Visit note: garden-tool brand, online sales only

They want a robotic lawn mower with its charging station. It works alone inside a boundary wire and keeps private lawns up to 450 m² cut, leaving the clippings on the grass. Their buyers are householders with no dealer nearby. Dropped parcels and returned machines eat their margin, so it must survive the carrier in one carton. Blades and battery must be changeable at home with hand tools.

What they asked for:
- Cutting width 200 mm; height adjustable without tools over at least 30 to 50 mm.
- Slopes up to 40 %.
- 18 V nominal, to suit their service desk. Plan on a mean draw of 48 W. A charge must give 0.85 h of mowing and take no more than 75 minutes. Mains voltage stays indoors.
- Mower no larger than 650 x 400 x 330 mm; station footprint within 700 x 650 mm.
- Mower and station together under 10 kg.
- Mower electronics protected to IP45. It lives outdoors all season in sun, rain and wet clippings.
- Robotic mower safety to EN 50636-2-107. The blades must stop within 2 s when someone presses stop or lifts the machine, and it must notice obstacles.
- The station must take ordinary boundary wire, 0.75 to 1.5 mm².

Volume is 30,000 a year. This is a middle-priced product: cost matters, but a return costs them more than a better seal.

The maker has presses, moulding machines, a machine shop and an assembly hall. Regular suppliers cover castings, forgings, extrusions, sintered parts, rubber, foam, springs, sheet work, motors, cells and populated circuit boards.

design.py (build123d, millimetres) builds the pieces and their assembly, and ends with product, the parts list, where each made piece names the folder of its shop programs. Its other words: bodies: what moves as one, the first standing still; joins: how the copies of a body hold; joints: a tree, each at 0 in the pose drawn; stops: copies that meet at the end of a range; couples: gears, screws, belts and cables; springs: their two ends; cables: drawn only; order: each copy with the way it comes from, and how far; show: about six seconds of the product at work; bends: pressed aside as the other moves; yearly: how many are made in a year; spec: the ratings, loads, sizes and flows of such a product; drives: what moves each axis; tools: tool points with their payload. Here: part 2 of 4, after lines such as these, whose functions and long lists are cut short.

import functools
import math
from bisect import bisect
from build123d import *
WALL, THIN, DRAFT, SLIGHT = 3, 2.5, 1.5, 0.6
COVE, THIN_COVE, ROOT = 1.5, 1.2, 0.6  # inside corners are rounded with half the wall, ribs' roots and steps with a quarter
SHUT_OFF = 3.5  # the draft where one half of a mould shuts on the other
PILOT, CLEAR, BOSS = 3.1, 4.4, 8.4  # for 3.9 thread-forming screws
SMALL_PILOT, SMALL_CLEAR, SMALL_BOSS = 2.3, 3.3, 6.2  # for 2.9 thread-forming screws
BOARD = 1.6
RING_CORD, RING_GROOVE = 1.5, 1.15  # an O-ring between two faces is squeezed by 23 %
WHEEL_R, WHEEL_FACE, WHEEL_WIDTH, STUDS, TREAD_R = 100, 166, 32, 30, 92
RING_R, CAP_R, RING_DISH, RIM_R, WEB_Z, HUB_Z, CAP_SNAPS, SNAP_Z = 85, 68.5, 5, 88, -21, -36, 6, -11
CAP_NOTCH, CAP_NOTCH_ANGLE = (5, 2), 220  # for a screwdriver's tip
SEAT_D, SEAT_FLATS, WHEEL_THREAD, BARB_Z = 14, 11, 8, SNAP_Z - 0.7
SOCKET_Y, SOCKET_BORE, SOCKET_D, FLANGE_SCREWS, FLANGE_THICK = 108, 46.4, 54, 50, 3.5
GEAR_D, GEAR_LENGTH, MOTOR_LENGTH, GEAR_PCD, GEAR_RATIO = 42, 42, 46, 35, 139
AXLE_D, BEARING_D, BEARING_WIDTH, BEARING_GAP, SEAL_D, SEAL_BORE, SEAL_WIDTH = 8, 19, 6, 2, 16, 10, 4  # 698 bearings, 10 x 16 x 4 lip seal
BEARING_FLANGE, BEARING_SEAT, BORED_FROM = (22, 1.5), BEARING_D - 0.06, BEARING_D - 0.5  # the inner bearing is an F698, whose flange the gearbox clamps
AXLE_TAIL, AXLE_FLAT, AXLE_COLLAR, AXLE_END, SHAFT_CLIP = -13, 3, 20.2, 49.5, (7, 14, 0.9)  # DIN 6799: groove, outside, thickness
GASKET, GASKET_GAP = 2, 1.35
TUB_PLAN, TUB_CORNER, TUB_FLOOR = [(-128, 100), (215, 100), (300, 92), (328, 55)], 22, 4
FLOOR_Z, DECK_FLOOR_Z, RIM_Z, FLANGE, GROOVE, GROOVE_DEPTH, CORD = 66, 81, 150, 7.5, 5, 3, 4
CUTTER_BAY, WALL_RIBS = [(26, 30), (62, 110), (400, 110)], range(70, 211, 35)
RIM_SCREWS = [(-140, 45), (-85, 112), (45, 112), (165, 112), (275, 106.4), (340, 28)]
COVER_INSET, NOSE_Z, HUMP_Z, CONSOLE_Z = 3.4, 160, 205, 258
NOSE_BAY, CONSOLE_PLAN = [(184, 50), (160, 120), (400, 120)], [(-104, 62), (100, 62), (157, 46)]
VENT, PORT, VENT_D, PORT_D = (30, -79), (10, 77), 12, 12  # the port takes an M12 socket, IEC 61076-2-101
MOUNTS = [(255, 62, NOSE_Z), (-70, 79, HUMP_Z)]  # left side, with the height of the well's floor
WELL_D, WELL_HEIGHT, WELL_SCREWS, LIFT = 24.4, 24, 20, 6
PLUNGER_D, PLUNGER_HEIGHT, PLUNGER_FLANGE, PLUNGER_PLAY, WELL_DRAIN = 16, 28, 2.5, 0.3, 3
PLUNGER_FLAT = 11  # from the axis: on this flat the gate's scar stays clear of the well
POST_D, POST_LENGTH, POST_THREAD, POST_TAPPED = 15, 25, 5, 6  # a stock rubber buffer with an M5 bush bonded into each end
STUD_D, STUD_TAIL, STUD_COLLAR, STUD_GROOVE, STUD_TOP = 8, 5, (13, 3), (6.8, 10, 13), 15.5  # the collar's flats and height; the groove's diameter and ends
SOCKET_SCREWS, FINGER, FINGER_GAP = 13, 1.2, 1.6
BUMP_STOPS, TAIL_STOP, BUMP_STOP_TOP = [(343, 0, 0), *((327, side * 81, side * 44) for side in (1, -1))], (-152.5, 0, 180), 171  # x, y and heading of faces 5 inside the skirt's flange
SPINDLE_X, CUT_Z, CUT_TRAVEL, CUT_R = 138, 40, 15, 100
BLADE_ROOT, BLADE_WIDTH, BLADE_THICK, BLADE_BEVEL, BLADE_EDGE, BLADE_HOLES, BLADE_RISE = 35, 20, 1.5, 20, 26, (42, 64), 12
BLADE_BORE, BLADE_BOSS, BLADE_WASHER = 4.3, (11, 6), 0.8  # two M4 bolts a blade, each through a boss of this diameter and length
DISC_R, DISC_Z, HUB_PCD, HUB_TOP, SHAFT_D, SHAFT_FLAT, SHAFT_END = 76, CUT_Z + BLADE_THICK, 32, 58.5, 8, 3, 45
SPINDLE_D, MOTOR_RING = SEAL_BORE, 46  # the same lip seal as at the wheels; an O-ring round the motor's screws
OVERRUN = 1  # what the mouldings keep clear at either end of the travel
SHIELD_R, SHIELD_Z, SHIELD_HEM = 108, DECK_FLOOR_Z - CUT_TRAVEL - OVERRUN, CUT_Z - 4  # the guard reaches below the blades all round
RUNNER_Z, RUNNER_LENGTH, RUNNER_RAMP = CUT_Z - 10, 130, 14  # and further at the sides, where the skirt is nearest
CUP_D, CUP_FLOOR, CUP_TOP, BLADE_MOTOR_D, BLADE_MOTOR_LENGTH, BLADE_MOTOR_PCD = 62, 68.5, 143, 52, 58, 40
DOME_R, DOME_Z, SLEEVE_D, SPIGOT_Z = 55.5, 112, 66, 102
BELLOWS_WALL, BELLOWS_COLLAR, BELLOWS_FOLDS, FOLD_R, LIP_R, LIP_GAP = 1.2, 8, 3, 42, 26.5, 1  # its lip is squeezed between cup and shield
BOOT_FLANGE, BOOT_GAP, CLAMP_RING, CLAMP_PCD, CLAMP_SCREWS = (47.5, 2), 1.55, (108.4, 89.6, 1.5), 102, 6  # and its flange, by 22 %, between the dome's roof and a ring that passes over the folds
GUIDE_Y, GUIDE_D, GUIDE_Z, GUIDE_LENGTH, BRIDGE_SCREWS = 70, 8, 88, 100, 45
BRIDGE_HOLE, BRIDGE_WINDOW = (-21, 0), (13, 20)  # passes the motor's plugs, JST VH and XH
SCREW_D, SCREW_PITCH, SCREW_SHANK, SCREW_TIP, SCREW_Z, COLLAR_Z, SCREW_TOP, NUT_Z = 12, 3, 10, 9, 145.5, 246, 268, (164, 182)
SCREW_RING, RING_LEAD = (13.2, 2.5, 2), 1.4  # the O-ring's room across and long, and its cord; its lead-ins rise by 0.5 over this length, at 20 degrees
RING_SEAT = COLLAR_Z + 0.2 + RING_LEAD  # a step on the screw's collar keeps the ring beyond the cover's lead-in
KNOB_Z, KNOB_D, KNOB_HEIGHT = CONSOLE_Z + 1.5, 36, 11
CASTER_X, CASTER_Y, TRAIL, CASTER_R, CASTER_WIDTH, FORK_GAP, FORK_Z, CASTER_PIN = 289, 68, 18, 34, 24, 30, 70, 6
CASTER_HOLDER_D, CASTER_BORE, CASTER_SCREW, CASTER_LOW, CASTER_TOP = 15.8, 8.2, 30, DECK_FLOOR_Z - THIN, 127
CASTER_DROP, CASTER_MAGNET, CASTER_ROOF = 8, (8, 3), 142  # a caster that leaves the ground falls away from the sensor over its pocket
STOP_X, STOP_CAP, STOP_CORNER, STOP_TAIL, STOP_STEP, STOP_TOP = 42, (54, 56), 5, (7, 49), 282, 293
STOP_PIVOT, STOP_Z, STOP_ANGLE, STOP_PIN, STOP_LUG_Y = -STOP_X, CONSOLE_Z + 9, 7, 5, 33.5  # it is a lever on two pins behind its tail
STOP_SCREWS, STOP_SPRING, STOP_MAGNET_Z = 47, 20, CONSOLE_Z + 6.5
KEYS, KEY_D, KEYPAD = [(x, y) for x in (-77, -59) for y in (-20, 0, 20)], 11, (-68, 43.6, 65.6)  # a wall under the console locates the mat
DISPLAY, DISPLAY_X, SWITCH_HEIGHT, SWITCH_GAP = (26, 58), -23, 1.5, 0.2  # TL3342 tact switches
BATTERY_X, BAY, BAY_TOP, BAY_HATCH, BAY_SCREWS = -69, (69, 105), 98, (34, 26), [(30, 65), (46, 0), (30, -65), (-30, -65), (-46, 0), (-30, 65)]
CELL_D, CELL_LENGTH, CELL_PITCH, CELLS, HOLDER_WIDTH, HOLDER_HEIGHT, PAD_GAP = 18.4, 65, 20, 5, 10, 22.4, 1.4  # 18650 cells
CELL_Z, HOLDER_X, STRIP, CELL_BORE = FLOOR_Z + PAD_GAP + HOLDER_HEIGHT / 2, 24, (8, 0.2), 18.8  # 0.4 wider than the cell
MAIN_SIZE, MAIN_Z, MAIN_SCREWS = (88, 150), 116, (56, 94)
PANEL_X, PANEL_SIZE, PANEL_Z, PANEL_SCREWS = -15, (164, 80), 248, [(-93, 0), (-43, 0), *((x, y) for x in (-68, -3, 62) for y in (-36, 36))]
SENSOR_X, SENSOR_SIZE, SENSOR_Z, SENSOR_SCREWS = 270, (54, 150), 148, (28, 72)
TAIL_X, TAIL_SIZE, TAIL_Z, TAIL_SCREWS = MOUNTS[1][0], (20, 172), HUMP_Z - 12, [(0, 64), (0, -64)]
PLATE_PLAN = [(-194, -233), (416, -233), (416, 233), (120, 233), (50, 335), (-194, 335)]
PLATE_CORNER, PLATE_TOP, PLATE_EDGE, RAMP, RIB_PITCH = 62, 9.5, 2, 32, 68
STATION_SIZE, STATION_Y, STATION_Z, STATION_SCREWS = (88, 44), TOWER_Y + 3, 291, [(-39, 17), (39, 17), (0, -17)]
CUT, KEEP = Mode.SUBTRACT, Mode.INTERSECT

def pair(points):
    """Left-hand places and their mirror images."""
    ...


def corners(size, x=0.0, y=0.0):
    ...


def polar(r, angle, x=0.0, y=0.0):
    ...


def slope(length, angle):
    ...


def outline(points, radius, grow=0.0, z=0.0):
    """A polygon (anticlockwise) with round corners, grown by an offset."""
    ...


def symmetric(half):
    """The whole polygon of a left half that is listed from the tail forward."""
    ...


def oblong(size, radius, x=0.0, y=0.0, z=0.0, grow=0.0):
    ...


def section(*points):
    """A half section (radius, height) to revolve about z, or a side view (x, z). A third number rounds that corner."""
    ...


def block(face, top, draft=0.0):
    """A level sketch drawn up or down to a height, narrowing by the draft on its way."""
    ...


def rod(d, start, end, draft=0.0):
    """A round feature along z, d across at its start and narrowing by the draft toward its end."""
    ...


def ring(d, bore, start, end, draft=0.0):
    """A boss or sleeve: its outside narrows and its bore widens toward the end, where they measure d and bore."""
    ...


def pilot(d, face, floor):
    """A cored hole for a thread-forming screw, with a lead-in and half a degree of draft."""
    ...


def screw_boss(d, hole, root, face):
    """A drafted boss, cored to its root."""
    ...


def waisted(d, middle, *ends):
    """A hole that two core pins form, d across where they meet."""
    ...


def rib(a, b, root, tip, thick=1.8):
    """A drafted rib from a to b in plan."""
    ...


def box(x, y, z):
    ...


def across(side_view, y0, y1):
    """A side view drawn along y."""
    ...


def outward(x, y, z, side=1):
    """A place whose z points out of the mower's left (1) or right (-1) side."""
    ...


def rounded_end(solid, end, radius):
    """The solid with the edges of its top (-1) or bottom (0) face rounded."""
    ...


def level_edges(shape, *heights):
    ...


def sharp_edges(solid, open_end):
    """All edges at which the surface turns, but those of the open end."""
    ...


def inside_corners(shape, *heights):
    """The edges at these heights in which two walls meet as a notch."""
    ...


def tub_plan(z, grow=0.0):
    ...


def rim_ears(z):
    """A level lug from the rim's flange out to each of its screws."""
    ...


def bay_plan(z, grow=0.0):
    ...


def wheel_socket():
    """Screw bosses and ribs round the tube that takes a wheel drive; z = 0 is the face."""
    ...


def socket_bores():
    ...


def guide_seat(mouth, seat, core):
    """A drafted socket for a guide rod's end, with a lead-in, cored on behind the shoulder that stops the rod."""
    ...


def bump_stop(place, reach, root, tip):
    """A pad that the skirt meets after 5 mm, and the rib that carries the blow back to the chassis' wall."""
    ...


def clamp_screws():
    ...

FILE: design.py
def make_tub():
    bay = lambda z, grow: outline(symmetric(CUTTER_BAY), 15, grow, z)
    spindle, rim = (SPINDLE_X, 0), RIM_Z - GROOVE_DEPTH - THIN
    with BuildPart() as part:
        add(rounded_end(block(tub_plan(RIM_Z), FLOOR_Z, DRAFT), 0, 5))
        add(rounded_end(block(bay(FLOOR_Z - 5, 0), DECK_FLOOR_Z, DRAFT), -1, 2), mode=CUT)
        fillet(part.edges(Select.NEW), TUB_FLOOR)
        add([block(tub_plan(RIM_Z - WALL, FLANGE), z, SLIGHT) for z in (rim, RIM_Z - 0.3)])
        fillet(inside_corners(part.part, rim), COVE)
        add([block(ear, RIM_Z) for ear in rim_ears(RIM_Z - WALL)])
        add([piece for z in (RIM_Z - 12, RIM_Z - 0.5) for piece in bump_stop(TAIL_STOP, 26.5, RIM_Z - WALL, z)])
        with Locations(*(outward(0, SOCKET_Y, WHEEL_R, side) for side in (1, -1))):
            add(rod(SOCKET_D + 0.3, -11, -GASKET_GAP, DRAFT))
            fillet(part.edges(Select.NEW), THIN_COVE)
            add(wheel_socket())
        room = block(tub_plan(RIM_Z, -WALL), FLOOR_Z + TUB_FLOOR, DRAFT + SLIGHT).cut(rounded_end(block(bay(FLOOR_Z - 5, TUB_FLOOR), DECK_FLOOR_Z + TUB_FLOOR, DRAFT), -1, 2 + TUB_FLOOR))
        add(room.fillet(2, sharp_edges(room, RIM_Z)), mode=CUT)
        add(rounded_end(block(tub_plan(RIM_Z, GROOVE), RIM_Z - GROOVE_DEPTH).cut(block(tub_plan(RIM_Z), RIM_Z - GROOVE_DEPTH)), 0, 1), mode=CUT)  # for the seal cord
        with Locations(*(outward(0, SOCKET_Y, WHEEL_R, side) for side in (1, -1))):
            add(socket_bores(), mode=CUT)
        with Locations(*pair(RIM_SCREWS)):
            add(rod(BOSS, RIM_Z - 1, RIM_Z - 15, SLIGHT))
            add(pilot(PILOT, RIM_Z, RIM_Z - 16), mode=CUT)

        # battery bay, open below; the main board stands on it, and a hatch in its roof leads to the battery's socket
        add(rounded_end(block(bay_plan(FLOOR_Z + 1, WALL), BAY_TOP + WALL, DRAFT), -1, COVE + WALL))
        fillet(inside_corners(part.part, FLOOR_Z + TUB_FLOOR), COVE)
        add(rounded_end(block(bay_plan(FLOOR_Z), BAY_TOP, DRAFT), -1, COVE), mode=CUT)
        add([rib((x, y - 5), (x, y + 5), BAY_TOP + 1, CELL_Z + HOLDER_HEIGHT / 2) for x, y in corners((2 * HOLDER_X, 2 * CELL_PITCH), BATTERY_X)])
        add([rib((x, y), (x + math.copysign(3, x - BATTERY_X), y), BAY_TOP + 1, FLOOR_Z + 4) for x, y in corners((CELL_LENGTH + 2 * STRIP[1] - 0.2, 2 * CELL_PITCH), BATTERY_X)])
        add([rib((x, y), (x, y + math.copysign(2.5, y)), BAY_TOP + 1, FLOOR_Z + 4) for x, y in corners((2 * HOLDER_X, (CELLS - 1) * CELL_PITCH + HOLDER_HEIGHT - 0.2), BATTERY_X)])
        extrude(oblong(BAY_HATCH, 4, BATTERY_X, 0, BAY_TOP), WALL, mode=CUT)
        with Locations(*corners(MAIN_SCREWS, BATTERY_X)):
            add(screw_boss(SMALL_BOSS, SMALL_PILOT, BAY_TOP + 2, MAIN_Z))
        with Locations(*((BATTERY_X + x, y) for x, y in BAY_SCREWS)):
            add(rod(BOSS, FLOOR_Z + 1, FLOOR_Z + 13.5, SLIGHT))
            add(pilot(PILOT, FLOOR_Z, FLOOR_Z + 11), mode=CUT)

        # dome and sleeve for the motor cup, and seats for its guide rods
        with Locations(spindle):
            add(rounded_end(rod(2 * (DOME_R + WALL), DECK_FLOOR_Z + 1, DOME_Z + WALL, DRAFT), -1, WALL))
            add(rounded_end(rod(2 * DOME_R, DECK_FLOOR_Z, DOME_Z, DRAFT), -1, COVE), mode=CUT)
            top = CUP_TOP - WALL - CUT_TRAVEL - OVERRUN
            add(Solid.revolve(section((0, SPIGOT_Z), (SLEEVE_D / 2 + 2.3, SPIGOT_Z), (SLEEVE_D / 2 + 2.4, DOME_Z + 1), (SLEEVE_D / 2 + 2.2, top), (0, top)), 360, Axis.Z))
            add(rod(SLEEVE_D, top, SPIGOT_Z, SLIGHT), mode=CUT)
            fillet(inside_corners(part.part, DECK_FLOOR_Z + TUB_FLOOR, DOME_Z + WALL), COVE)
            fillet(min(level_edges(part.part, DOME_Z), key=lambda e: e.length), ROOT)
            with Locations(*clamp_screws()):
                add([rod(SMALL_BOSS, DOME_Z + 1, DOME_Z + 10, SLIGHT), rod(SMALL_BOSS - 0.4, DOME_Z + 1, DOME_Z - BOOT_GAP, SLIGHT)])
                add(pilot(SMALL_PILOT, DOME_Z - BOOT_GAP, DOME_Z + 8), mode=CUT)
        with Locations(*pair([(SPINDLE_X, GUIDE_Y)])):
            add(rod(GUIDE_D + 5, DECK_FLOOR_Z + 1, GUIDE_Z + 18, SLIGHT))
            fillet(part.edges(Select.NEW), THIN_COVE)
            add(guide_seat(GUIDE_Z + 18, GUIDE_Z, DECK_FLOOR_Z + WALL), mode=CUT)
        add([rib((SPINDLE_X, side * (DOME_R + 1)), (SPINDLE_X, side * (GUIDE_Y - 4.6)), DECK_FLOOR_Z + 1, GUIDE_Z + 17, THIN) for side in (1, -1)])

        add([rib((x, y), (x, y - math.copysign(8, y)), DECK_FLOOR_Z + 1, RIM_Z - 12, 2.2).split(Plane((x, y, RIM_Z - 8), z_dir=(0, -math.copysign(8, y), 1)), Keep.BOTTOM)
             for x, y in pair([(x, TUB_PLAN[0][1] - WALL) for x in WALL_RIBS])])

        # a blind pocket for each caster's holder, floor ribs, and the holders' screw bosses
        with Locations(*pair([(CASTER_X, CASTER_Y)])):
            add(rod(CASTER_HOLDER_D + 2 * WALL + 0.6, DECK_FLOOR_Z + 1, CASTER_ROOF + WALL, SLIGHT))
            fillet(part.edges(Select.NEW), THIN_COVE)
            add(rod(CASTER_HOLDER_D + 0.25, DECK_FLOOR_Z, CASTER_ROOF, SLIGHT), mode=CUT)
        add([rib(polar(DOME_R + 1, a, *spindle), (CASTER_X - 9, math.copysign(CASTER_Y - 4, a)), DECK_FLOOR_Z + 1, DECK_FLOOR_Z + 13) for a in (24, -24)])
        add(rib((CASTER_X, 10 - CASTER_Y), (CASTER_X, CASTER_Y - 10), DECK_FLOOR_Z + 1, DECK_FLOOR_Z + 13))
        with Locations(*pair([(CASTER_X, CASTER_Y - CASTER_SCREW)])):
            add(rod(BOSS, DECK_FLOOR_Z + 1, DECK_FLOOR_Z + 14.5, SLIGHT))
            add(pilot(PILOT, DECK_FLOOR_Z, DECK_FLOOR_Z + 12), mode=CUT)
    return part.part


def cover_body(inset):
    """Nose deck, hump and console as one body, or its room."""
    foot = RIM_Z - 3 - bool(inset)
    nose = rounded_end(block(outline(symmetric(NOSE_BAY), 12, inset, HUMP_Z + 5), NOSE_Z - inset, DRAFT), 0, COVE + inset)
    hump = block(tub_plan(foot, -COVER_INSET - inset), HUMP_Z - inset, DRAFT).cut(nose)
    console = rounded_end(block(outline(symmetric(CONSOLE_PLAN), 20, -inset, HUMP_Z - 6), CONSOLE_Z - inset, 2), -1, COVE + WALL - inset)
    whole = hump.fillet(COVE + WALL - inset, sharp_edges(hump, foot)).fuse(console)
    return whole.fillet(COVE + inset, inside_corners(whole, HUMP_Z - inset))


def make_cover():
    ceiling = CONSOLE_Z - WALL
    with BuildPart() as part:
        add(cover_body(0))
        extrude(tub_plan(RIM_Z, FLANGE), WALL)
        fillet(inside_corners(part.part, RIM_Z + WALL), COVE)
        fillet(inside_corners(part.part, RIM_Z), 0.8)
        add([block(ear, RIM_Z + WALL) for ear in rim_ears(RIM_Z)])
        for x, y, heading in BUMP_STOPS:
            add([Pos(x, y) * Rot(0, 0, heading) * block(oblong((12.5, 15), 1, -6, 0, RIM_Z), RIM_Z + WALL), *bump_stop((x, y, heading), 20, RIM_Z + 1, BUMP_STOP_TOP)])
        add(cover_body(WALL), mode=CUT)
        with Locations(*pair(RIM_SCREWS)):
            add(rod(CLEAR, RIM_Z, RIM_Z + WALL), mode=CUT)

        # wells for the shell mounts, each with a drain on either side
        drain = block(oblong((WELL_DRAIN + 0.5, WELL_D + 10), 0.5, z=WELL_HEIGHT), -3, SLIGHT)
        with Locations(*pair(MOUNTS)):
            add(ring(WELL_D + 4, WELL_D + 0.4, -2, WELL_HEIGHT, SLIGHT).cut(drain))
            for side in (1, -1):
                add(screw_boss(SMALL_BOSS, SMALL_PILOT, -1, WELL_HEIGHT).translate((side * WELL_SCREWS, 0, 0)))
                add(rib((side * (WELL_D / 2 + 1), 0), (side * (WELL_SCREWS - 2), 0), -1, WELL_HEIGHT - 2))

        # upper ends of the guide rods, and the lead screw's bearing with a recess below for its O-ring
        with Locations(*pair([(SPINDLE_X, GUIDE_Y)])):
            seat = GUIDE_Z + GUIDE_LENGTH + 0.5
            add(rod(GUIDE_D + 4.4, seat - 14, HUMP_Z - 2, -SLIGHT))
            add(guide_seat(seat - 14, seat, HUMP_Z - WALL), mode=CUT)
        with Locations((SPINDLE_X, 0)):
            add(rod(SCREW_SHANK + 7, ceiling + 1, COLLAR_Z + 0.2, SLIGHT))
            r, roof_z = SCREW_RING[0] / 2, RING_SEAT + SCREW_RING[1]
            add(rod(SCREW_SHANK + 0.3, COLLAR_Z, CONSOLE_Z), mode=CUT)
            add(Solid.revolve(section((0, RING_SEAT - RING_LEAD), (r + 0.5, RING_SEAT - RING_LEAD), (r, RING_SEAT), (r, roof_z), (0, roof_z)), 360, Axis.Z), mode=CUT)

        # stop button's lugs, spring seat and screws, keys, display, and the bosses of three boards
        seat = STOP_PIN / 2 + 0.1
        with Locations(*pair([(STOP_X + STOP_PIVOT, STOP_LUG_Y)])):
            add(rib((-5, 0), (5, 0), CONSOLE_Z - 1, STOP_Z + seat, WALL).cut(block(oblong((2 * seat, 8), 0.5, z=STOP_Z - seat, grow=0.05), STOP_Z + 5, -SLIGHT)))
        with Locations((STOP_X, 0)):
            add(ring(STOP_SPRING + 3.6, STOP_SPRING + 0.6, CONSOLE_Z - 1, CONSOLE_Z + 3, SLIGHT))
        with Locations(*pair([(STOP_X, STOP_SCREWS)])):
            add(rod(SMALL_BOSS, ceiling + 1, CONSOLE_Z - 10, SLIGHT))
            add(pilot(SMALL_PILOT, CONSOLE_Z, CONSOLE_Z - 8), mode=CUT)
        with Locations(*KEYS):
            add(rod(KEY_D + 0.6, CONSOLE_Z, ceiling), mode=CUT)
        extrude(oblong(DISPLAY, 1.5, DISPLAY_X, 0, ceiling, 0.5), WALL, mode=CUT)
        extrude(oblong(DISPLAY, 1.5, DISPLAY_X, 0, CONSOLE_Z - 1, 3.2), 1, mode=CUT)
        mat = lambda z, grow: oblong(KEYPAD[1:], 4, KEYPAD[0], 0, z, grow)
        add(block(mat(ceiling + 1, 1.9), PANEL_Z + 0.5, SLIGHT).cut(block(mat(PANEL_Z, 0.05), ceiling + 2, SLIGHT)))
        with Locations(*PANEL_SCREWS):
            add(rod(SMALL_BOSS, ceiling + 1, PANEL_Z, SLIGHT))
            add(pilot(SMALL_PILOT, PANEL_Z, CONSOLE_Z - 1.5), mode=CUT)
        with Locations(*corners(SENSOR_SCREWS, SENSOR_X)):
            add(screw_boss(SMALL_BOSS, SMALL_PILOT, NOSE_Z - 2, SENSOR_Z))
        with Locations(*((TAIL_X + x, y) for x, y in TAIL_SCREWS)):
            add(screw_boss(SMALL_BOSS, SMALL_PILOT, HUMP_Z - 2, TAIL_Z))
        for at, d in ((VENT, VENT_D), (PORT, PORT_D + 0.3)):
            add(rod(d, HUMP_Z, HUMP_Z - WALL).translate(at), mode=CUT)
    return part.part


def make_seal_cord():
    """A spliced ring of 4 mm cord, drawn unsqueezed on the groove's floor."""
    path = tub_plan(RIM_Z - GROOVE_DEPTH + CORD / 2, GROOVE / 2).outer_wire()
    with BuildPart() as part:
        sweep(Face(Wire.make_circle(CORD / 2, Plane(path @ 0, z_dir=path % 0))), path=path)
    return part.part


def make_battery_cover():
    with BuildPart() as part:
        extrude(oblong((BAY[0] + 33, BAY[1] + 39), 18, z=-3.6), 3.6, taper=DRAFT)
        add(block(oblong(BAY, 5, grow=6.4), -GASKET_GAP).cut(block(oblong(BAY, 5, grow=0.6), -GASKET_GAP)), mode=CUT)
        with Locations(*BAY_SCREWS):
            Hole(CLEAR / 2)
    return part.part


def make_battery_gasket():
    with BuildPart() as part:
        extrude(oblong(BAY, 5, grow=5.8), GASKET)
        extrude(oblong(BAY, 5, grow=1.2), GASKET, mode=CUT)
    return part.part


BATTERY_PAD = (CELL_LENGTH + 1, 4 * CELL_PITCH + 12), 4, 2  # size, corner, thickness


def make_battery_pad():
    with BuildPart() as part:
        extrude(oblong(*BATTERY_PAD[:2]), BATTERY_PAD[2])
    return part.part


def make_cell_holder():
    with BuildPart() as part:
        extrude(oblong((HOLDER_HEIGHT, (CELLS - 1) * CELL_PITCH + HOLDER_HEIGHT), HOLDER_HEIGHT / 2 - 0.5), HOLDER_WIDTH / 2, both=True, taper=SLIGHT)
        with GridLocations(0, CELL_PITCH, 1, CELLS):
            add(waisted(CELL_BORE, 0, -HOLDER_WIDTH / 2, HOLDER_WIDTH / 2), mode=CUT)
        with GridLocations(15, CELL_PITCH, 2, CELLS - 1):
            add(waisted(3.6, 0, -HOLDER_WIDTH / 2, HOLDER_WIDTH / 2), mode=CUT)
    return part.part


def circuit_board(size, screws):
    with BuildPart() as part:
        extrude(oblong(size, 3), BOARD)
        with Locations(*screws):
            Hole(1.6)
    return part.part


def make_main_board():
    return circuit_board(MAIN_SIZE, corners(MAIN_SCREWS))


def make_panel_board():
    return circuit_board(PANEL_SIZE, [(x - PANEL_X, y) for x, y in PANEL_SCREWS])


def make_sensor_board():
    return circuit_board(SENSOR_SIZE, corners(SENSOR_SCREWS))


def make_tail_board():
    return circuit_board(TAIL_SIZE, TAIL_SCREWS)


def make_station_board():
    return circuit_board(STATION_SIZE, STATION_SCREWS)


# ======================================================================== Shell mounts
def make_plunger():
    """Its post is screwed on from inside. A 12 x 3 magnet is glued into the foot of each rear one."""
    r, flange, top, hole = PLUNGER_D / 2, WELL_D / 2 - PLUNGER_PLAY, PLUNGER_HEIGHT, POST_THREAD / 2 + 0.15
    with BuildPart() as part:
        revolve(section((6.5, 0), (flange, 0), (flange, PLUNGER_FLANGE), (r + 0.15, PLUNGER_FLANGE), (r - 0.15, top - 0.4), (r - 0.55, top), (hole, top),
                        (hole + 0.05, top - WALL), (5.55, top - WALL), (5.8, 3), (6.08, 3), (6.11, 0.4)), Axis.Z)
        add(box((PLUNGER_FLAT, flange), (-flange, flange), (0, PLUNGER_FLANGE)), mode=CUT)
    return part.part


def make_mount_cap():
    stop = PLUNGER_FLANGE + LIFT - WELL_HEIGHT
    with BuildPart() as part:
        extrude(outline(symmetric([(-WELL_SCREWS - 4.5, 5), (-5, WELL_D / 2 + 3), (5, WELL_D / 2 + 3), (WELL_SCREWS + 4.5, 5)]), 4), WALL)
        add(ring(WELL_D - 0.5, WELL_D - 3.2, 1, stop, SLIGHT))
        Hole(PLUNGER_D / 2 + 0.22)
        with Locations((WELL_SCREWS, 0), (-WELL_SCREWS, 0)):
            Hole(SMALL_CLEAR / 2)
    return part.part


def make_post():
    """A bought buffer, 2.5 N/mm sideways; it leans when the shell is bumped."""
    with BuildPart() as part:
        add(rod(POST_D, 0, POST_LENGTH))
        add([rod(POST_THREAD, 0, POST_TAPPED), rod(POST_THREAD, POST_LENGTH, POST_LENGTH - POST_TAPPED)], mode=CUT)
    return part.part


def make_mount_stud():
    """Screwed into the top of a post; the shell rests on its collar and catches under its head."""
    r, tail, (flats, collar) = STUD_D / 2, POST_THREAD / 2, STUD_COLLAR
    with BuildPart() as part:
        revolve(section((0, -STUD_TAIL), (tail, -STUD_TAIL), (tail, 0), (r, 0), (r, STUD_TOP - 1.5), (r - 1, STUD_TOP), (0, STUD_TOP)), Axis.Z)
        extrude(hexagon(flats), collar)
        add(ring(STUD_D + 1, *STUD_GROOVE), mode=CUT)
    return part.part


BARB_TIP = STUD_GROOVE[2] - STUD_COLLAR[1] - 0.5


def socket_bore():
    """Up to the barbs' tips: a funnel that finds the stud, the drafted bore, and a 20 degree lead-in."""
    r, tip = STUD_D / 2 + 0.1, STUD_GROOVE[0] / 2 + 0.05
    return [(r + 1.4, 0), (r + slope(BARB_TIP - 3.2, SHUT_OFF), 1), (r, BARB_TIP - 2.2), (tip, BARB_TIP - 0.4), (tip, BARB_TIP)]


def make_mount_socket():
    """Four fingers snap into the stud's groove with 40 N and, by their 55 degree shoulders, hold 140 N."""
    r, top = STUD_D / 2 + 0.1, BARB_TIP + 0.45
    with BuildPart() as part:
        extrude(outline(symmetric([(-SOCKET_SCREWS - 4.5, 4.5), (-3, 9.5), (3, 9.5), (SOCKET_SCREWS + 4.5, 4.5)]), 3.5), WALL)
        add(rod(2 * (r + FINGER + 0.3), WALL, top, 2.5))
        revolve(section((0, 0), *socket_bore(), (r, top), (0, top)), Axis.Z, mode=CUT)
        with PolarLocations(0, 2, 45, 180):
            add(block(oblong((STUD_D + 6, FINGER_GAP + 0.2), 0.3, z=top), WALL, SLIGHT), mode=CUT)
        with Locations((SOCKET_SCREWS, 0), (-SOCKET_SCREWS, 0)):
            Hole(SMALL_CLEAR / 2)
    return part.part


def coil(d, wire, length):
    with BuildPart() as part:
        add(ring(d, d - 2 * wire, 0, length))
    return part.part


def make_mount_spring():
    return coil(PLUNGER_D + 4, 1, WELL_HEIGHT - PLUNGER_FLANGE)


# ======================================================================== Wheels and their drives
def rim_r(z):
    return RIM_R + slope(z + 3, 1)


def snap_windows():
    """Openings in the wheel's dish, under its ring, for the cap's barbs."""
    return [block(oblong((6, 16), 0.8, CAP_R + 0.6, 0, SNAP_Z, -0.1), WEB_Z - 5, -SHUT_OFF).rotate(Axis.Z, 360 * k / CAP_SNAPS) for k in range(CAP_SNAPS)]


def tread_keys():
    """Ribs on the rim that key the tread."""
    return [block(oblong((3, 4), 0.6, rim_r(-WHEEL_WIDTH) + 0.2, 0, -WHEEL_WIDTH), -6, 1).rotate(Axis.Z, 30 * k) for k in range(12)]


def make_wheel():
    web, back = WEB_Z - WALL, -WHEEL_WIDTH
    with BuildPart() as part:
        revolve(section((0, WEB_Z), (CAP_R - 0.3, WEB_Z, THIN_COVE), (CAP_R, -RING_DISH), (RING_R - 1, 0), (RING_R, 0), (RING_R + 0.05, -3, ROOT), (RIM_R, -3), (rim_r(back), back), (rim_r(back) - 2.2, back),
                        (RIM_R - 2.6, -5.6, THIN_COVE), (RING_R - 2.4, -5.6, 0.8), (RING_R - 2.5, -3.3, 1), (CAP_R + 2.6, -RING_DISH - 2.2, THIN_COVE), (CAP_R + 2.2, web, WALL),
                        (SEAT_D / 2 + 3.7, web, COVE), (SEAT_D / 2 + 3.5, HUB_Z), (0, HUB_Z)), Axis.Z)
        with PolarLocations(0, CAP_SNAPS, 180 / CAP_SNAPS):  # ribs on the inner side
            pocket = across(section((0, web + 1), (CAP_R + 1, web + 1), (CAP_R + 1, -RING_DISH - 1), (RING_R - 2, -2), (RING_R - 2, 0), (0, 0)), -2, 2)
            add(rib((SEAT_D / 2 + 1, 0), (RIM_R - 0.8, 0), -3.1, back + 1, 2.2).cut(pocket))
        fillet(part.edges(Select.NEW), ROOT)
        add(tread_keys())
        add(snap_windows(), mode=CUT)
        add(rod(SEAT_D + 0.1, WEB_Z, HUB_Z, -0.5).intersect(block(oblong((20, SEAT_FLATS + 0.35), 1, z=HUB_Z), WEB_Z, 0.5)), mode=CUT)
    return part.part


def stud(way):
    """One stud of the outer (1) or inner (-1) row, drawn from the tyre's middle plane outward."""
    middle, edge = -WHEEL_WIDTH / 2, (-0.6 if way > 0 else -WHEEL_WIDTH)
    ends = [(middle, TREAD_R - 1, WHEEL_R + 0.05, 3.7, 1.7), (edge - 2.5 * way, RING_R + 1.5, WHEEL_R - 0.3, 3.4, 1.3), (edge, RING_R + 1.5, WHEEL_R - 3.5, 2.6, 1.1)]
    return Solid.make_loft([Wire.make_polygon([(root, -wide, z), (tip, -thin, z), (tip, thin, z), (root, wide, z)]) for z, root, tip, wide, thin in ends], ruled=True)


def wheel_envelope():
    """The wheel as the tread meets it."""
    return [Solid.revolve(section((0, 0), (RING_R, 0), (RING_R + 0.05, -3, ROOT), (RIM_R, -3), (rim_r(-WHEEL_WIDTH), -WHEEL_WIDTH), (0, -WHEEL_WIDTH)), 360, Axis.Z), *tread_keys()]


def make_tyre():
    middle = -WHEEL_WIDTH / 2
    with BuildPart() as part:
        revolve(section((RING_R - 1, -2.4), (TREAD_R - 3, -1.6), (TREAD_R - 0.4, -4), (TREAD_R, middle), (TREAD_R - 0.4, 1.5 - WHEEL_WIDTH), (TREAD_R - 1.4, -WHEEL_WIDTH), (RIM_R - 1, -WHEEL_WIDTH), (RIM_R - 1, -4)), Axis.Z)
        add([stud(1).rotate(Axis.Z, 90 + 360 * k / STUDS) for k in range(STUDS)])
        add([stud(-1).rotate(Axis.Z, 90 + 360 * (k + 0.5) / STUDS) for k in range(STUDS)])
        add(wheel_envelope(), mode=CUT)
    return part.part


def make_wheel_cap():
    r, face = CAP_R - 0.5, -RING_DISH - 0.2
    with BuildPart() as part:
        with BuildSketch(Plane.XZ) as half:
            with BuildLine():
                TangentArc((3, face - 0.6), (36, face + 1), tangent=(1, 0))  # the shallow dish in its middle
                Polyline((36, face + 1), (r - 0.3, face), (r - 0.1, BARB_Z), (r - 0.2, WEB_Z + 1), (r - 1, WEB_Z), (r - 1.7, WEB_Z), (r - 2.1, face - 2), (36, face - 1))
                TangentArc((3, face - 2.6), (36, face - 1), tangent=(1, 0))
                Polyline((3, face - 2.6), (0, face - 2.6), (0, face - 0.6), (3, face - 0.6))
            make_face()
        revolve(half.sketch, Axis.Z)
        with PolarLocations(0, CAP_SNAPS, -5):  # barbs with a 15 degree lead-in and a 45 degree ramp that lets go
            add(Solid.revolve(section((r - 1, BARB_Z + 1.5), (r - 0.5, BARB_Z + 1.5), (CAP_R + 0.5, BARB_Z), (CAP_R + 0.5, BARB_Z - 0.4), (r - 0.4, BARB_Z - 5.5), (r - 1, BARB_Z - 5.5)), 10, Axis.Z))
        with Locations(Rot(0, 0, CAP_NOTCH_ANGLE)):
            add(block(oblong((2 * CAP_NOTCH[1], CAP_NOTCH[0]), 0.5, r + 0.6, 0, face + 1), face - 2.5, 3), mode=CUT)
    return part.part


SEAT_DEPTH = 2 * BEARING_WIDTH + BEARING_GAP
SEAT_FLOOR = SEAT_DEPTH + 0.5  # the boring bar's run-out


def make_motor_flange():
    """Carries gearbox, bearings and seal."""
    r, (rim, recess), seal = BEARING_SEAT / 2, BEARING_FLANGE, SEAT_FLOOR + 1
    nose = seal + SEAL_WIDTH
    with BuildPart() as part:
        extrude(oblong((FLANGE_SCREWS + 11, FLANGE_SCREWS + 11), 5.5), FLANGE_THICK, taper=DRAFT)
        add([rod(BEARING_D + 6, 1, nose, SLIGHT), ring(SOCKET_BORE - 0.2, GEAR_D + 0.3, 1, -3, SLIGHT)])
        with PolarLocations(0, 4, 45):
            add(rib((r + 1, 0), (FLANGE_SCREWS / math.sqrt(2) - 6, 0), 1, nose - 3, 2.2).split(Plane((r + 2, 0, nose - 3), z_dir=(0.55, 0, 1)), Keep.BOTTOM))
        revolve(section((0, 0), (rim / 2 + 0.3, 0), (rim / 2 + 0.2, recess), (r + 0.3, recess), (r, recess + 0.3), (r, SEAT_DEPTH), (BORED_FROM / 2, SEAT_DEPTH), (BORED_FROM / 2, SEAT_FLOOR), (7, SEAT_FLOOR),
                        (7, seal), (SEAL_D / 2 - 0.03, seal), (SEAL_D / 2 - 0.005, nose - 0.4), (SEAL_D / 2 + 0.4, nose), (0, nose)), Axis.Z, mode=CUT)
        with Locations(*corners((FLANGE_SCREWS, FLANGE_SCREWS))):
            Hole(CLEAR / 2)
        with PolarLocations(GEAR_PCD / 2, 4):
            Hole(1.7)
    return part.part


FLANGE_GASKET = (SOCKET_D, SOCKET_BORE + 0.6)


def make_flange_gasket():
    with BuildPart() as part:
        add(ring(*FLANGE_GASKET, 0, GASKET))
    return part.part


AXLE_SEAT = WHEEL_FACE - SOCKET_Y + HUB_Z  # where the wheel's hub begins
AXLE_SHOULDER = WHEEL_FACE - SOCKET_Y + WEB_Z  # where it ends: the nut clamps its washer onto steel
AXLE_RELIEF, COLLAR_D = (6.2, 2.5), 18  # the relief behind the thread: diameter and width


def make_axle():
    """A flat on its tail takes the gearbox's torque, two flats drive the wheel; the inner rings lie between its clip and the step that the seal runs on."""
    r, seat, thread, neck, groove = AXLE_D / 2, SEAT_D / 2, WHEEL_THREAD / 2, SHAFT_CLIP[0] / 2, SHAFT_CLIP[2] + 0.05
    with BuildPart() as part:
        revolve(section((0, AXLE_TAIL), (r - 0.5, AXLE_TAIL), (r, AXLE_TAIL + 0.5), (r, -groove), (neck, -groove), (neck, 0), (r, 0), (r, SEAT_DEPTH),
                        (SEAL_BORE / 2 - 0.3, SEAT_DEPTH), (SEAL_BORE / 2, SEAT_DEPTH + 0.8), (SEAL_BORE / 2, AXLE_COLLAR), (COLLAR_D / 2, AXLE_COLLAR), (COLLAR_D / 2, AXLE_SEAT),
                        (seat, AXLE_SEAT), (seat, AXLE_SHOULDER - 0.5), (seat - 0.5, AXLE_SHOULDER), (AXLE_RELIEF[0] / 2, AXLE_SHOULDER), (AXLE_RELIEF[0] / 2, AXLE_SHOULDER + AXLE_RELIEF[1]),
                        (thread, AXLE_SHOULDER + AXLE_RELIEF[1]), (thread, AXLE_END - 0.8), (thread - 0.8, AXLE_END), (0, AXLE_END)), Axis.Z)
        add(box((-5, 5), (AXLE_FLAT, 5), (AXLE_TAIL, -3)), mode=CUT)
        add([box((-9, 9), sorted((side * SEAT_FLATS / 2, side * 9.5)), (AXLE_SEAT, AXLE_SHOULDER)) for side in (1, -1)], mode=CUT)
    return part.part


# The bought gear motor: a brushed motor with Hall encoder on a three-stage planetary gearbox
def make_gear_housing():
    with BuildPart() as part:
        revolve(section((8.5, 0), (GEAR_D / 2, 0), (GEAR_D / 2, -GEAR_LENGTH), (6, -GEAR_LENGTH), (6, 3 - GEAR_LENGTH), (17, 3 - GEAR_LENGTH), (17, -8), (12.5, -8), (12.5, -3), (8.5, -3)), Axis.Z)
        with PolarLocations(GEAR_PCD / 2, 4):
            add(rod(3, 0, -7), mode=CUT)
    return part.part


def make_gear_carrier():
    with BuildPart() as part:
        revolve(section((0, -3.5), (12.45, -3.5), (12.45, -8.1), (16.5, -8.1), (16.5, -30), (0, -30)), Axis.Z)
        add(rod(AXLE_D + 0.03, 0, AXLE_TAIL - 0.1).cut(box((-5, 5), (AXLE_FLAT + 0.02, 5), (-20, 1))), mode=CUT)
    return part.part


def make_wheel_stator():
    front, back = -GEAR_LENGTH, -GEAR_LENGTH - MOTOR_LENGTH
    with BuildPart() as part:
        revolve(section((2.55, front), (19, front), (19, back + 8), (18, back + 8), (18, back), (0, back), (0, back + 3), (2.55, back + 3), (2.55, back + 10), (12.4, back + 10), (12.4, front - 4), (2.55, front - 4)), Axis.Z)
    return part.part


def make_wheel_rotor():
    front, back = -GEAR_LENGTH, -GEAR_LENGTH - MOTOR_LENGTH
    with BuildPart() as part:
        revolve(section((0, -30.5), (4.5, -30.5), (4.5, front + 3.5), (2.5, front + 3.5), (2.5, front - 4.1), (12, front - 4.1), (12, back + 10.1), (2.5, back + 10.1), (2.5, back + 4), (0, back + 4)), Axis.Z)
    return part.part


# ======================================================================== Casters; drawn about the swivel
FORK_CROWN, FORK_FOOT, STEM_HEAD = FORK_Z + 5, CASTER_R - 10, (12, 2.5)
FORK_SIDE = [(-TRAIL - 9, CASTER_R), (-TRAIL - 6, FORK_FOOT + 2), (-TRAIL, FORK_FOOT), (-TRAIL + 7, FORK_FOOT + 2), (15, FORK_CROWN - 10), (14.3, FORK_CROWN + 1), (-14, FORK_CROWN + 1)]
PIN_HEAD, FORK_OUTSIDE = (10, 2), FORK_GAP / 2 + WALL
STEM_D, PIN_CLIP = 8, (5, 11, 0.7)  # the stem is knurled in the fork; DIN 6799 size 5
STEM_GROOVE = CASTER_TOP + CASTER_DROP
STEM_TOP = STEM_GROOVE + 3


def fork_ports():
    """The two side cores: each forms a pin hole and the flat round it."""
    return [outward(-TRAIL, 0, CASTER_R, side) * Solid.revolve(section((0, 10), (CASTER_PIN / 2 + 0.12, 10), (CASTER_PIN / 2 + 0.12, FORK_OUTSIDE), (6.5, FORK_OUTSIDE), (7.5, 60), (0, 60)), 360, Axis.Z) for side in (1, -1)]


def fork_gap():
    return block(oblong((90, FORK_GAP + 0.4), 1, z=FORK_FOOT - 2), FORK_CROWN - 3.5, 1)


def make_fork():
    with BuildPart() as part:
        extrude(oblong((80, FORK_GAP + 2 * WALL + 1), 2, z=FORK_FOOT - 1), FORK_CROWN - FORK_FOOT + 1, taper=1)
        add(fork_gap(), mode=CUT)
        add(across(section(*FORK_SIDE), -30, 30), mode=KEEP)
        revolve(section((0, FORK_Z), (7, FORK_Z), (7.1, FORK_CROWN - 1), (7, CASTER_LOW - 1), (6.2, CASTER_LOW - 1), (6.2, CASTER_LOW), (0, CASTER_LOW)), Axis.Z)
        add([rod(STEM_D - 0.08, FORK_Z, CASTER_LOW), *fork_ports()], mode=CUT)
    return part.part


def make_caster_wheel():
    half, hub = CASTER_WIDTH / 2, FORK_GAP / 2 - 0.4
    with BuildPart() as part:
        with BuildSketch(Plane.XZ) as quarter:
            with BuildLine():
                Polyline((CASTER_R - 0.6, half - 3), (CASTER_R, 0), (CASTER_PIN / 2 + 0.15, 0), (CASTER_PIN / 2 + 0.29, hub - 0.4), (CASTER_PIN / 2 + 0.7, hub), (5.8, hub), (6, 1.4), (CASTER_R - 3, 1.4), (CASTER_R - 3.4, half))
                RadiusArc((CASTER_R - 3.4, half), (CASTER_R - 0.6, half - 3), 3)
            make_face()
            mirror(about=Plane.XZ)
        revolve(quarter.sketch, Axis.Z)
        with PolarLocations(0, 6):
            add([rib((5, 0), (CASTER_R - 2, 0), way, way * (half - 2)) for way in (1, -1)])
    return part.part


def headed_pin(d, head, start, groove, clip):
    """A head under z = start, a shank, and a groove for an E-clip that begins at z = groove."""
    r, rim, neck, under, beyond, end = d / 2, head[0] / 2, clip[0] / 2, start - head[1], groove + clip[2] + 0.05, groove + 3
    with BuildPart() as part:
        revolve(section((0, under), (rim - 0.4, under), (rim, under + 0.4), (rim, start), (r, start), (r, groove), (neck, groove), (neck, beyond), (r, beyond), (r, end - 0.5), (r - 0.5, end), (0, end)), Axis.Z)
    return part.part


STEM, AXLE_PIN = (STEM_D, STEM_HEAD, FORK_Z, STEM_GROOVE, SHAFT_CLIP), (CASTER_PIN, PIN_HEAD, -FORK_OUTSIDE, FORK_OUTSIDE + 0.1, PIN_CLIP)


def make_caster_stem():
    return headed_pin(*STEM)


def make_caster_holder():
    """A long plain bearing in which the stem swivels and drops; the caster comes off whole with one screw."""
    low, high, r = CASTER_LOW, CASTER_TOP, CASTER_BORE / 2
    with BuildPart() as part:
        add([rod(CASTER_HOLDER_D + 8, low, DECK_FLOOR_Z), rod(CASTER_HOLDER_D, DECK_FLOOR_Z, high, SLIGHT)])
        extrude(oblong((CASTER_SCREW + 12, 12), 5.5, CASTER_SCREW / 2, 0, low), THIN)
        revolve(section((0, low), (r + 0.4, low), (r, low + 0.4), (r, high), (0, high)), Axis.Z, mode=CUT)
        with Locations((CASTER_SCREW, 0, low)):
            Hole(CLEAR / 2)
    return part.part


def make_caster_pin():
    return headed_pin(*AXLE_PIN)


# ======================================================================== Cutter and height unit; drawn about the spindle
SEAL_Z, BUSH_Z, GUIDE_BORE = CUP_FLOOR - 2.2 - SEAL_WIDTH, (CUP_TOP - 18, CUP_TOP + 12), 8.2


def cup_r(z):
    return CUP_D / 2 + slope(z - SHIELD_Z, SLIGHT)

def make_motor_cup():
    flange, nose = CUP_TOP - WALL, SEAL_Z - 1.8
    with BuildPart() as part:
        revolve(section((0, nose), (11.8, nose), (12, SHIELD_Z), (LIP_R - 0.4, SHIELD_Z), (LIP_R - 0.3, SHIELD_Z + LIP_GAP, 0.5), (CUP_D / 2, SHIELD_Z + LIP_GAP), (cup_r(CUP_TOP), CUP_TOP), (0, CUP_TOP)), Axis.Z)
        extrude(outline(symmetric([(-38, 14), (-8, GUIDE_Y + 9), (8, GUIDE_Y + 9), (38, 14)]), 9, z=flange), WALL)
        fillet(inside_corners(part.part, flange), COVE)
        with Locations(*pair([(0, GUIDE_Y)])):
            add([rod(GUIDE_D + 5.4, CUP_TOP - 1, z, SLIGHT) for z in BUSH_Z])
            fillet(part.edges(Select.NEW), THIN_COVE)
            add([rod(GUIDE_BORE, *BUSH_Z), rod(GUIDE_D + 1.2, BUSH_Z[0], BUSH_Z[0] + 0.6, 45)], mode=CUT)
        with Locations(*pair([(0, BRIDGE_SCREWS)])):
            add(rod(BOSS, flange + 1, flange - 8.5, SLIGHT))
            fillet(part.edges(Select.NEW), ROOT)
            add(pilot(PILOT, CUP_TOP, flange - 9), mode=CUT)
        bore = SEAL_D / 2 - 0.03  # seats for the lip seal and the motor's 22 mm pilot
        revolve(section((0, nose), (SPINDLE_D / 2 + 1, nose), (SPINDLE_D / 2 + 1, SEAL_Z), (bore, SEAL_Z), (bore, CUP_FLOOR - 2.2), (11.1, CUP_FLOOR - 2.2), (11.1, CUP_FLOOR), (CUP_D / 2 - THIN, CUP_FLOOR, COVE), (cup_r(CUP_TOP) - THIN + 0.1, CUP_TOP), (0, CUP_TOP)), Axis.Z, mode=CUT)
        add(rounded_end(ring(MOTOR_RING + 3.8, MOTOR_RING - 0.2, CUP_FLOOR - RING_GROOVE, CUP_FLOOR), 0, 0.4), mode=CUT)
        with PolarLocations(BLADE_MOTOR_PCD / 2, 4, 45):
            add(rod(CLEAR, SHIELD_Z, CUP_FLOOR), mode=CUT)
    return part.part


def bridge_window():
    return block(oblong(BRIDGE_WINDOW, 3, *BRIDGE_HOLE, NUT_Z[1], slope(NUT_Z[1] - CUP_TOP, SHUT_OFF)), CUP_TOP, SHUT_OFF)


def make_bridge():
    """Spans the cup and is the lead screw's nut."""
    low, high = NUT_Z
    with BuildPart() as part:
        extrude(outline(symmetric([(-37, 14), (-7, BRIDGE_SCREWS + 7), (7, BRIDGE_SCREWS + 7), (37, 14)]), 8, z=CUP_TOP), WALL)
        revolve(section((0, CUP_TOP + 1), (32.5, CUP_TOP + 1), (32.5, CUP_TOP + WALL), (12, low + 3), (8.9, low + 3), (8.7, high), (0, high)), Axis.Z)
        revolve(section((0, CUP_TOP), (28.8, CUP_TOP), (28.7, CUP_TOP + 2.2), (11, low), (SCREW_D / 2, low), (SCREW_D / 2, high), (0, high)), Axis.Z, mode=CUT)
        with Locations(*pair([(0, BRIDGE_SCREWS, CUP_TOP)])):
            Hole(CLEAR / 2)
        add(bridge_window(), mode=CUT)
    return part.part


SCREW_COLLAR, SCREW_CLIP = (16, 3), (8, 16, 1)  # DIN 6799 size 8
TRAVEL_CLIPS = NUT_Z[0] - CUT_TRAVEL - SCREW_CLIP[2], NUT_Z[1] + CUT_TRAVEL  # the nut stops on the screw itself, so a hard turn of the knob doesn't strain the housing
RING_STEP_D, SHANK_TOP = SCREW_RING[0] - 0.4, CONSOLE_Z - 2.5
THREAD_Z = TRAVEL_CLIPS[0] + 3, TRAVEL_CLIPS[1]  # both grooves lie beyond the thread and below its root, and their clips bear on plain shank
SCREW_GROOVES = [(SCREW_CLIP[0], z, z + SCREW_CLIP[2] + 0.05) for z in (TRAVEL_CLIPS[0] - 0.05, TRAVEL_CLIPS[1], CONSOLE_Z)]


def make_lead_screw():
    """Its upper end is thinner than the O-ring's bore, so the greased ring passes knurl and groove freely and meets the shank on a cone."""
    r, tip, thread, (low, high), (collar, thick) = SCREW_SHANK / 2, SCREW_TIP / 2, SCREW_D / 2, THREAD_Z, SCREW_COLLAR
    with BuildPart() as part:
        revolve(section((0, SCREW_Z), (tip - 0.5, SCREW_Z), (tip, SCREW_Z + 0.5), (tip, low), (thread, low), (thread, high), (r, high), (r, COLLAR_Z - thick), (collar / 2, COLLAR_Z - thick),
                        (collar / 2, COLLAR_Z), (RING_STEP_D / 2, COLLAR_Z), (RING_STEP_D / 2, RING_SEAT), (r, RING_SEAT), (r, SHANK_TOP), (tip, SHANK_TOP + RING_LEAD),
                        (tip, SCREW_TOP - 0.5), (tip - 0.5, SCREW_TOP), (0, SCREW_TOP)), Axis.Z)
        add([ring(SCREW_D + 1, *groove) for groove in SCREW_GROOVES], mode=CUT)
    return part.part


def knob_plan(z, grow):
    """Eight lobes with a hollow for the finger between each two."""
    at = lambda k, less: (*polar(KNOB_D / 2 + grow - less, k * 360 / 32), z)
    return Wire([Edge.make_three_point_arc(at(k - 1, 1.4), at(k, 2.4 * (k % 4 > 0)), at(k + 1, 1.4)) for k in range(0, 32, 2)])


def make_knob():
    depth = SCREW_TOP - KNOB_Z
    with BuildPart() as part:
        add(Solid.make_loft([knob_plan(0, 0), knob_plan(KNOB_HEIGHT - 1, -0.3), knob_plan(KNOB_HEIGHT, -1.3)], ruled=True))
        add(Solid.make_loft([knob_plan(0, -2), knob_plan(depth, -2.3)]), mode=CUT)
        add(rod(SCREW_TIP + 5.2, depth + 1, 0, SLIGHT))
        fillet(level_edges(part.part, depth), 1)
        revolve(section((0, 0), (SCREW_TIP / 2 + 0.5, 0), (SCREW_TIP / 2 + 0.02, 1), (SCREW_TIP / 2 - 0.05, depth), (0, depth)), Axis.Z, mode=CUT)
    return part.part


def make_shield():
    top, under, half = SHIELD_Z, SHIELD_Z - THIN, RUNNER_LENGTH / 2
    runners = across(section((-half, SHIELD_HEM), (RUNNER_RAMP - half, RUNNER_Z), (half - RUNNER_RAMP, RUNNER_Z), (half, SHIELD_HEM)), -SHIELD_R - 1, SHIELD_R + 1)
    with BuildPart() as part:
        revolve(section((SHIELD_R, SHIELD_HEM), (SHIELD_R - 0.15, RUNNER_Z), (SHIELD_R - 2.45, RUNNER_Z), (SHIELD_R - 2.6, SHIELD_HEM)), Axis.Z)
        add(runners, mode=KEEP)
        revolve(section((12.3, top), (SHIELD_R - 9, top, COVE + THIN), (SHIELD_R - 1, top - 6, COVE + THIN), (SHIELD_R, SHIELD_HEM), (SHIELD_R - 2.6, SHIELD_HEM),
                        (SHIELD_R - 3.5, top - 7.3, COVE), (SHIELD_R - 9.8, under, COVE), (12.3, under)), Axis.Z)
        with PolarLocations(BLADE_MOTOR_PCD / 2, 4, 45):
            add(rod(CLEAR, under, top), mode=CUT)
    return part.part


def bellows_line():
    """Inside of the bellows: a lip and a collar on the cup, three folds, a collar on the tub's spigot."""
    low, high, foot, head = SHIELD_Z + BELLOWS_COLLAR, SPIGOT_Z + 1, CUP_D / 2 - 0.1, SLEEVE_D / 2 + 2.2
    pitch = (high - 2 - low) / BELLOWS_FOLDS
    folds = [p for k in range(BELLOWS_FOLDS) for p in ((FOLD_R, low + (k + 0.5) * pitch), (head, low + (k + 1) * pitch))]
    return [(LIP_R, SHIELD_Z + BELLOWS_WALL), (foot, SHIELD_Z + BELLOWS_WALL), (foot, low), *folds, (head, DOME_Z)]


def make_bellows():
    inner = [Vector(r, 0, z) for r, z in bellows_line()]
    normals = [(b - a).normalized().cross(Vector(0, -1, 0)) for a, b in zip(inner, inner[1:])]
    outer = [p + (m + n) * (BELLOWS_WALL / (1 + m.dot(n))) for p, m, n in zip(inner, normals[:1] + normals, normals + normals[-1:])]
    with BuildPart() as part:
        revolve(section(*((p.X, p.Z) for p in inner + outer[::-1])), Axis.Z)
        add(ring(2 * BOOT_FLANGE[0], 2 * inner[-1].X, DOME_Z - BOOT_FLANGE[1], DOME_Z))
    return part.part


def make_boot_clamp():
    with BuildPart() as part:
        add(ring(*CLAMP_RING[:2], 0, CLAMP_RING[2]))
        with Locations(*clamp_screws()):
            Hole(SMALL_CLEAR / 2)
    return part.part


def shaft_hole(start, end, play):
    return rod(SHAFT_D + play, start, end).cut(box((SHAFT_FLAT + play / 2, 5), (-5, 5), (start - 1, end + 1)))


HUB_Z0, HUB_THICK, HUB_PLAY, HUB_WASHER = DISC_Z + WALL, 6, 0.06, 1.6


def make_hub():
    with BuildPart() as part:
        revolve(section((0, HUB_Z0 - 1.5), (7.9, HUB_Z0 - 1.5), (7.95, HUB_Z0), (21, HUB_Z0), (20.8, HUB_Z0 + HUB_THICK), (9.5, HUB_Z0 + HUB_THICK), (8.6, HUB_Z0 + HUB_THICK + 0.9), (8.2, HUB_TOP), (0, HUB_TOP)), Axis.Z)
        add(shaft_hole(HUB_Z0 - 1.5, HUB_TOP, HUB_PLAY), mode=CUT)
        with PolarLocations(HUB_PCD / 2, 3):
            Hole(2)
    return part.part


def blade_seats():
    """Angle, height and side of each blade: two cut under the disc, two clear above it."""
    return [(0, CUT_Z, -1), (180, CUT_Z, -1), (90, CUT_Z + BLADE_RISE, 1), (270, CUT_Z + BLADE_RISE, 1)]


def make_disc():
    top, pad, (boss, length), middle = DISC_Z + WALL, CUT_Z + BLADE_RISE, BLADE_BOSS, sum(BLADE_HOLES) / 2
    hump = lambda z, grow: oblong((BLADE_HOLES[1] - BLADE_HOLES[0] + 18, BLADE_WIDTH + 4), 4, middle, 0, z, grow)
    with BuildPart() as part:
        revolve(section((8.1, DISC_Z), (DISC_R, DISC_Z), (DISC_R + 2.4, top + 3.2), (DISC_R + 2.4, top + 5), (DISC_R + 0.2, top + 5), (DISC_R - 1.6, top), (8.1, top)), Axis.Z)
        with PolarLocations(0, 4, 45):
            add(rib((23, 0), (DISC_R, 0), top - 1, top + 4, 2.2))
        with PolarLocations(0, 2, 90):
            add(block(hump(top - 1, 0), pad - length + WALL, 3))
            add(block(hump(DISC_Z, -2.7), pad - length, 3), mode=CUT)
        for angle, z, side in blade_seats():
            foot = z - length if side > 0 else DISC_Z
            with Locations(*(polar(r, angle) for r in BLADE_HOLES)):
                add(rod(boss, foot + 1, foot + length, 1))
                add(waisted(BLADE_BORE - 0.1, foot + 1, foot, foot + length), mode=CUT)
        with PolarLocations(HUB_PCD / 2, 3):
            Hole(CLEAR / 2)
    return part.part


BLADE_TIP = math.sqrt(CUT_R**2 - (BLADE_WIDTH / 2) ** 2)


def blade_outline():
    half = BLADE_WIDTH / 2
    return [(BLADE_ROOT, -half), (BLADE_TIP, -half), (BLADE_TIP, half), (BLADE_ROOT, half)]


def make_blade():
    """Both long edges are ground, so it cuts in either direction."""
    half, run = BLADE_WIDTH / 2, (BLADE_THICK + 1) / math.tan(math.radians(BLADE_BEVEL))
    with BuildPart() as part:
        extrude(outline(blade_outline(), 1.5), BLADE_THICK)
        for side in (1, -1):
            wedge = Face(Wire.make_polygon([(BLADE_TIP - BLADE_EDGE, side * y, z) for y, z in ((half, 0.1), (half - run, BLADE_THICK + 1.1), (half, BLADE_THICK + 1.1))]))
            extrude(wedge, BLADE_EDGE + 1, (1, 0, 0), mode=CUT)
        with Locations(*((x, 0) for x in BLADE_HOLES)):
            Hole(BLADE_BORE / 2)
    return part.part


# The bought brushless blade motor
def make_blade_stator():
    top, r, bore = CUP_FLOOR + BLADE_MOTOR_LENGTH, BLADE_MOTOR_D / 2, SPINDLE_D / 2 + 0.05
    with BuildPart() as part:
        revolve(section((bore, CUP_FLOOR - 2), (11, CUP_FLOOR - 2), (11, CUP_FLOOR), (r, CUP_FLOOR), (r, top - 2), (r - 2, top), (0, top), (0, top - 3), (bore, top - 3), (bore, top - 10), (13.4, top - 10), (13.4, CUP_FLOOR + 9), (bore, CUP_FLOOR + 9)), Axis.Z)
        with PolarLocations(BLADE_MOTOR_PCD / 2, 4, 45):
            add(rod(4, CUP_FLOOR, CUP_FLOOR + 8), mode=CUT)
    return part.part


def make_blade_rotor():
    """Its shaft is stepped down and flatted for the hub, which is screwed against the step."""
    top, r = CUP_FLOOR + BLADE_MOTOR_LENGTH, SPINDLE_D / 2
    with BuildPart() as part:
        revolve(section((2, SHAFT_END), (SHAFT_D / 2, SHAFT_END), (SHAFT_D / 2, HUB_TOP), (r, HUB_TOP), (r, CUP_FLOOR + 9.1), (13, CUP_FLOOR + 9.1), (13, top - 10.1), (r, top - 10.1), (r, top - 4), (0, top - 4),
                        (0, SHAFT_END + 12), (2, SHAFT_END + 12)), Axis.Z)
        add(box((SHAFT_FLAT, 5), (-5, 5), (SHAFT_END, HUB_TOP)), mode=CUT)
    return part.part


# ======================================================================== Stop button and panel
def button_plans(z, grow):
    """The cap, and the tail that shows behind it."""
    (reach, width), back = STOP_TAIL, 1 - STOP_CAP[0] / 2
    return oblong(STOP_CAP, STOP_CORNER, 1, 0, z, grow), oblong((2 * reach + 8, width), 3, back + 4, 0, z, grow)


def button_body(inset):
    """The chamfered cap that stands through the lid, and its lower tail; or their room."""
    cap, tail = button_plans(STOP_Z - bool(inset), 0.5 - inset)
    cap = block(cap, STOP_TOP - 5 - inset * 0.4, DRAFT)
    cap, tail = cap.fuse(block(cap.faces().sort_by(Axis.Z)[-1], STOP_TOP - inset, 36)), block(tail, STOP_STEP - inset, DRAFT)
    if inset:
        cap, tail = cap.fillet(inset / 2, level_edges(cap, STOP_TOP - 5 - inset * 0.4, STOP_TOP - inset)), rounded_end(tail, -1, inset / 2)
    return cap.fuse(tail)


STOP_REACH = (STOP_Z - CONSOLE_Z) / math.sin(math.radians(STOP_ANGLE))  # pressed, the flange's front edge lies on the console


def make_stop_button():
    """Pins."""
    width, magnet = 2 * STOP_LUG_Y - WALL - 0.5, STOP_MAGNET_Z
    with BuildPart() as part:
        add(button_body(0))
        extrude(oblong((STOP_REACH, width), 1.5, STOP_PIVOT + STOP_REACH / 2, 0, STOP_Z), STOP_PIN / 2 + 0.1)
        joint = [e for e in part.edges() if abs(e.center().X + STOP_CAP[0] / 2 - 1) < 1 and STOP_Z + STOP_PIN < e.center().Z < STOP_STEP + 0.1]  # of tail and cap
        fillet(inside_corners(part.part, STOP_Z + STOP_PIN / 2 + 0.1) + joint, 0.8)
        add([outward(STOP_PIVOT, 0, STOP_Z, side) * rod(STOP_PIN, STOP_LUG_Y - 8, STOP_LUG_Y + 2) for side in (1, -1)])
        add(button_body(2), mode=CUT)
        revolve(section((5.1, magnet), (6.6, magnet), (6.9, STOP_TOP - 1), (4.2, STOP_TOP - 1), (4.5, magnet + 3), (5.05, magnet + 3)), Axis.Z)
    return part.part


def make_stop_guide():
    """A hood that keeps the button's pins in their lugs and stops its flange on the way up."""
    roof = STOP_Z + STOP_PIN / 2 + 0.1
    plan = lambda z, grow: oblong((STOP_REACH + 7.1, 2 * STOP_LUG_Y + 5.5), 2, STOP_PIVOT + STOP_REACH / 2 - 2.5, 0, z, grow)
    with BuildPart() as part:
        add(rounded_end(block(plan(CONSOLE_Z, THIN), roof + 2.2, DRAFT), -1, 2))
        extrude(oblong((12, 2 * STOP_SCREWS + 10), 5, z=CONSOLE_Z), THIN)
        add([rounded_end(block(plan(CONSOLE_Z, 0.3), roof, DRAFT), -1, 1), *(block(opening, roof + 2.2) for opening in button_plans(roof, 1.4))], mode=CUT)
        with Locations(*pair([(0, STOP_SCREWS, CONSOLE_Z)])):
            Hole(SMALL_CLEAR / 2)
    return part.part


def make_stop_spring():
    return coil(STOP_SPRING, 1.2, STOP_TOP - 2 - CONSOLE_Z)


def make_keypad():
    """A silicone mat on the panel board; the lip on its wall is squeezed by a quarter against the console. Each key stands on a thin web, with a pip over its switch."""
    x, size, gap, pip = KEYPAD[0], KEYPAD[1:], CONSOLE_Z - WALL - PANEL_Z, SWITCH_HEIGHT + SWITCH_GAP
    with BuildPart() as part:
        extrude(oblong(size, 4, x), 1.2)
        for outer, inner, top in ((0, -3, gap - 2.5), (-0.75, -2.25, gap + 0.8)):
            add(block(oblong(size, 4, x, grow=outer), top).cut(block(oblong(size, 4, x, grow=inner), top)))
        with Locations(*KEYS):
            add([rounded_end(rod(KEY_D, 3.75, gap + WALL + 2, 1), -1, 1.5), rod(KEY_D + 5.1, 1.2, 3.75, 45)])
            add(Solid.revolve(section((0, 0), (7.25, 0), (7.2, 1.2), (5.2, 3.2), (1.7, 3.2), (1.5, pip), (0, pip)), 360, Axis.Z), mode=CUT)
    return part.part


def make_display_window():
    with BuildPart() as part:
        extrude(oblong(DISPLAY, 1.5, grow=3), 1)
    return part.part


# ======================================================================== Station
def plate_plan(z, grow=0.0):
    return outline(PLATE_PLAN, PLATE_CORNER, grow, z)
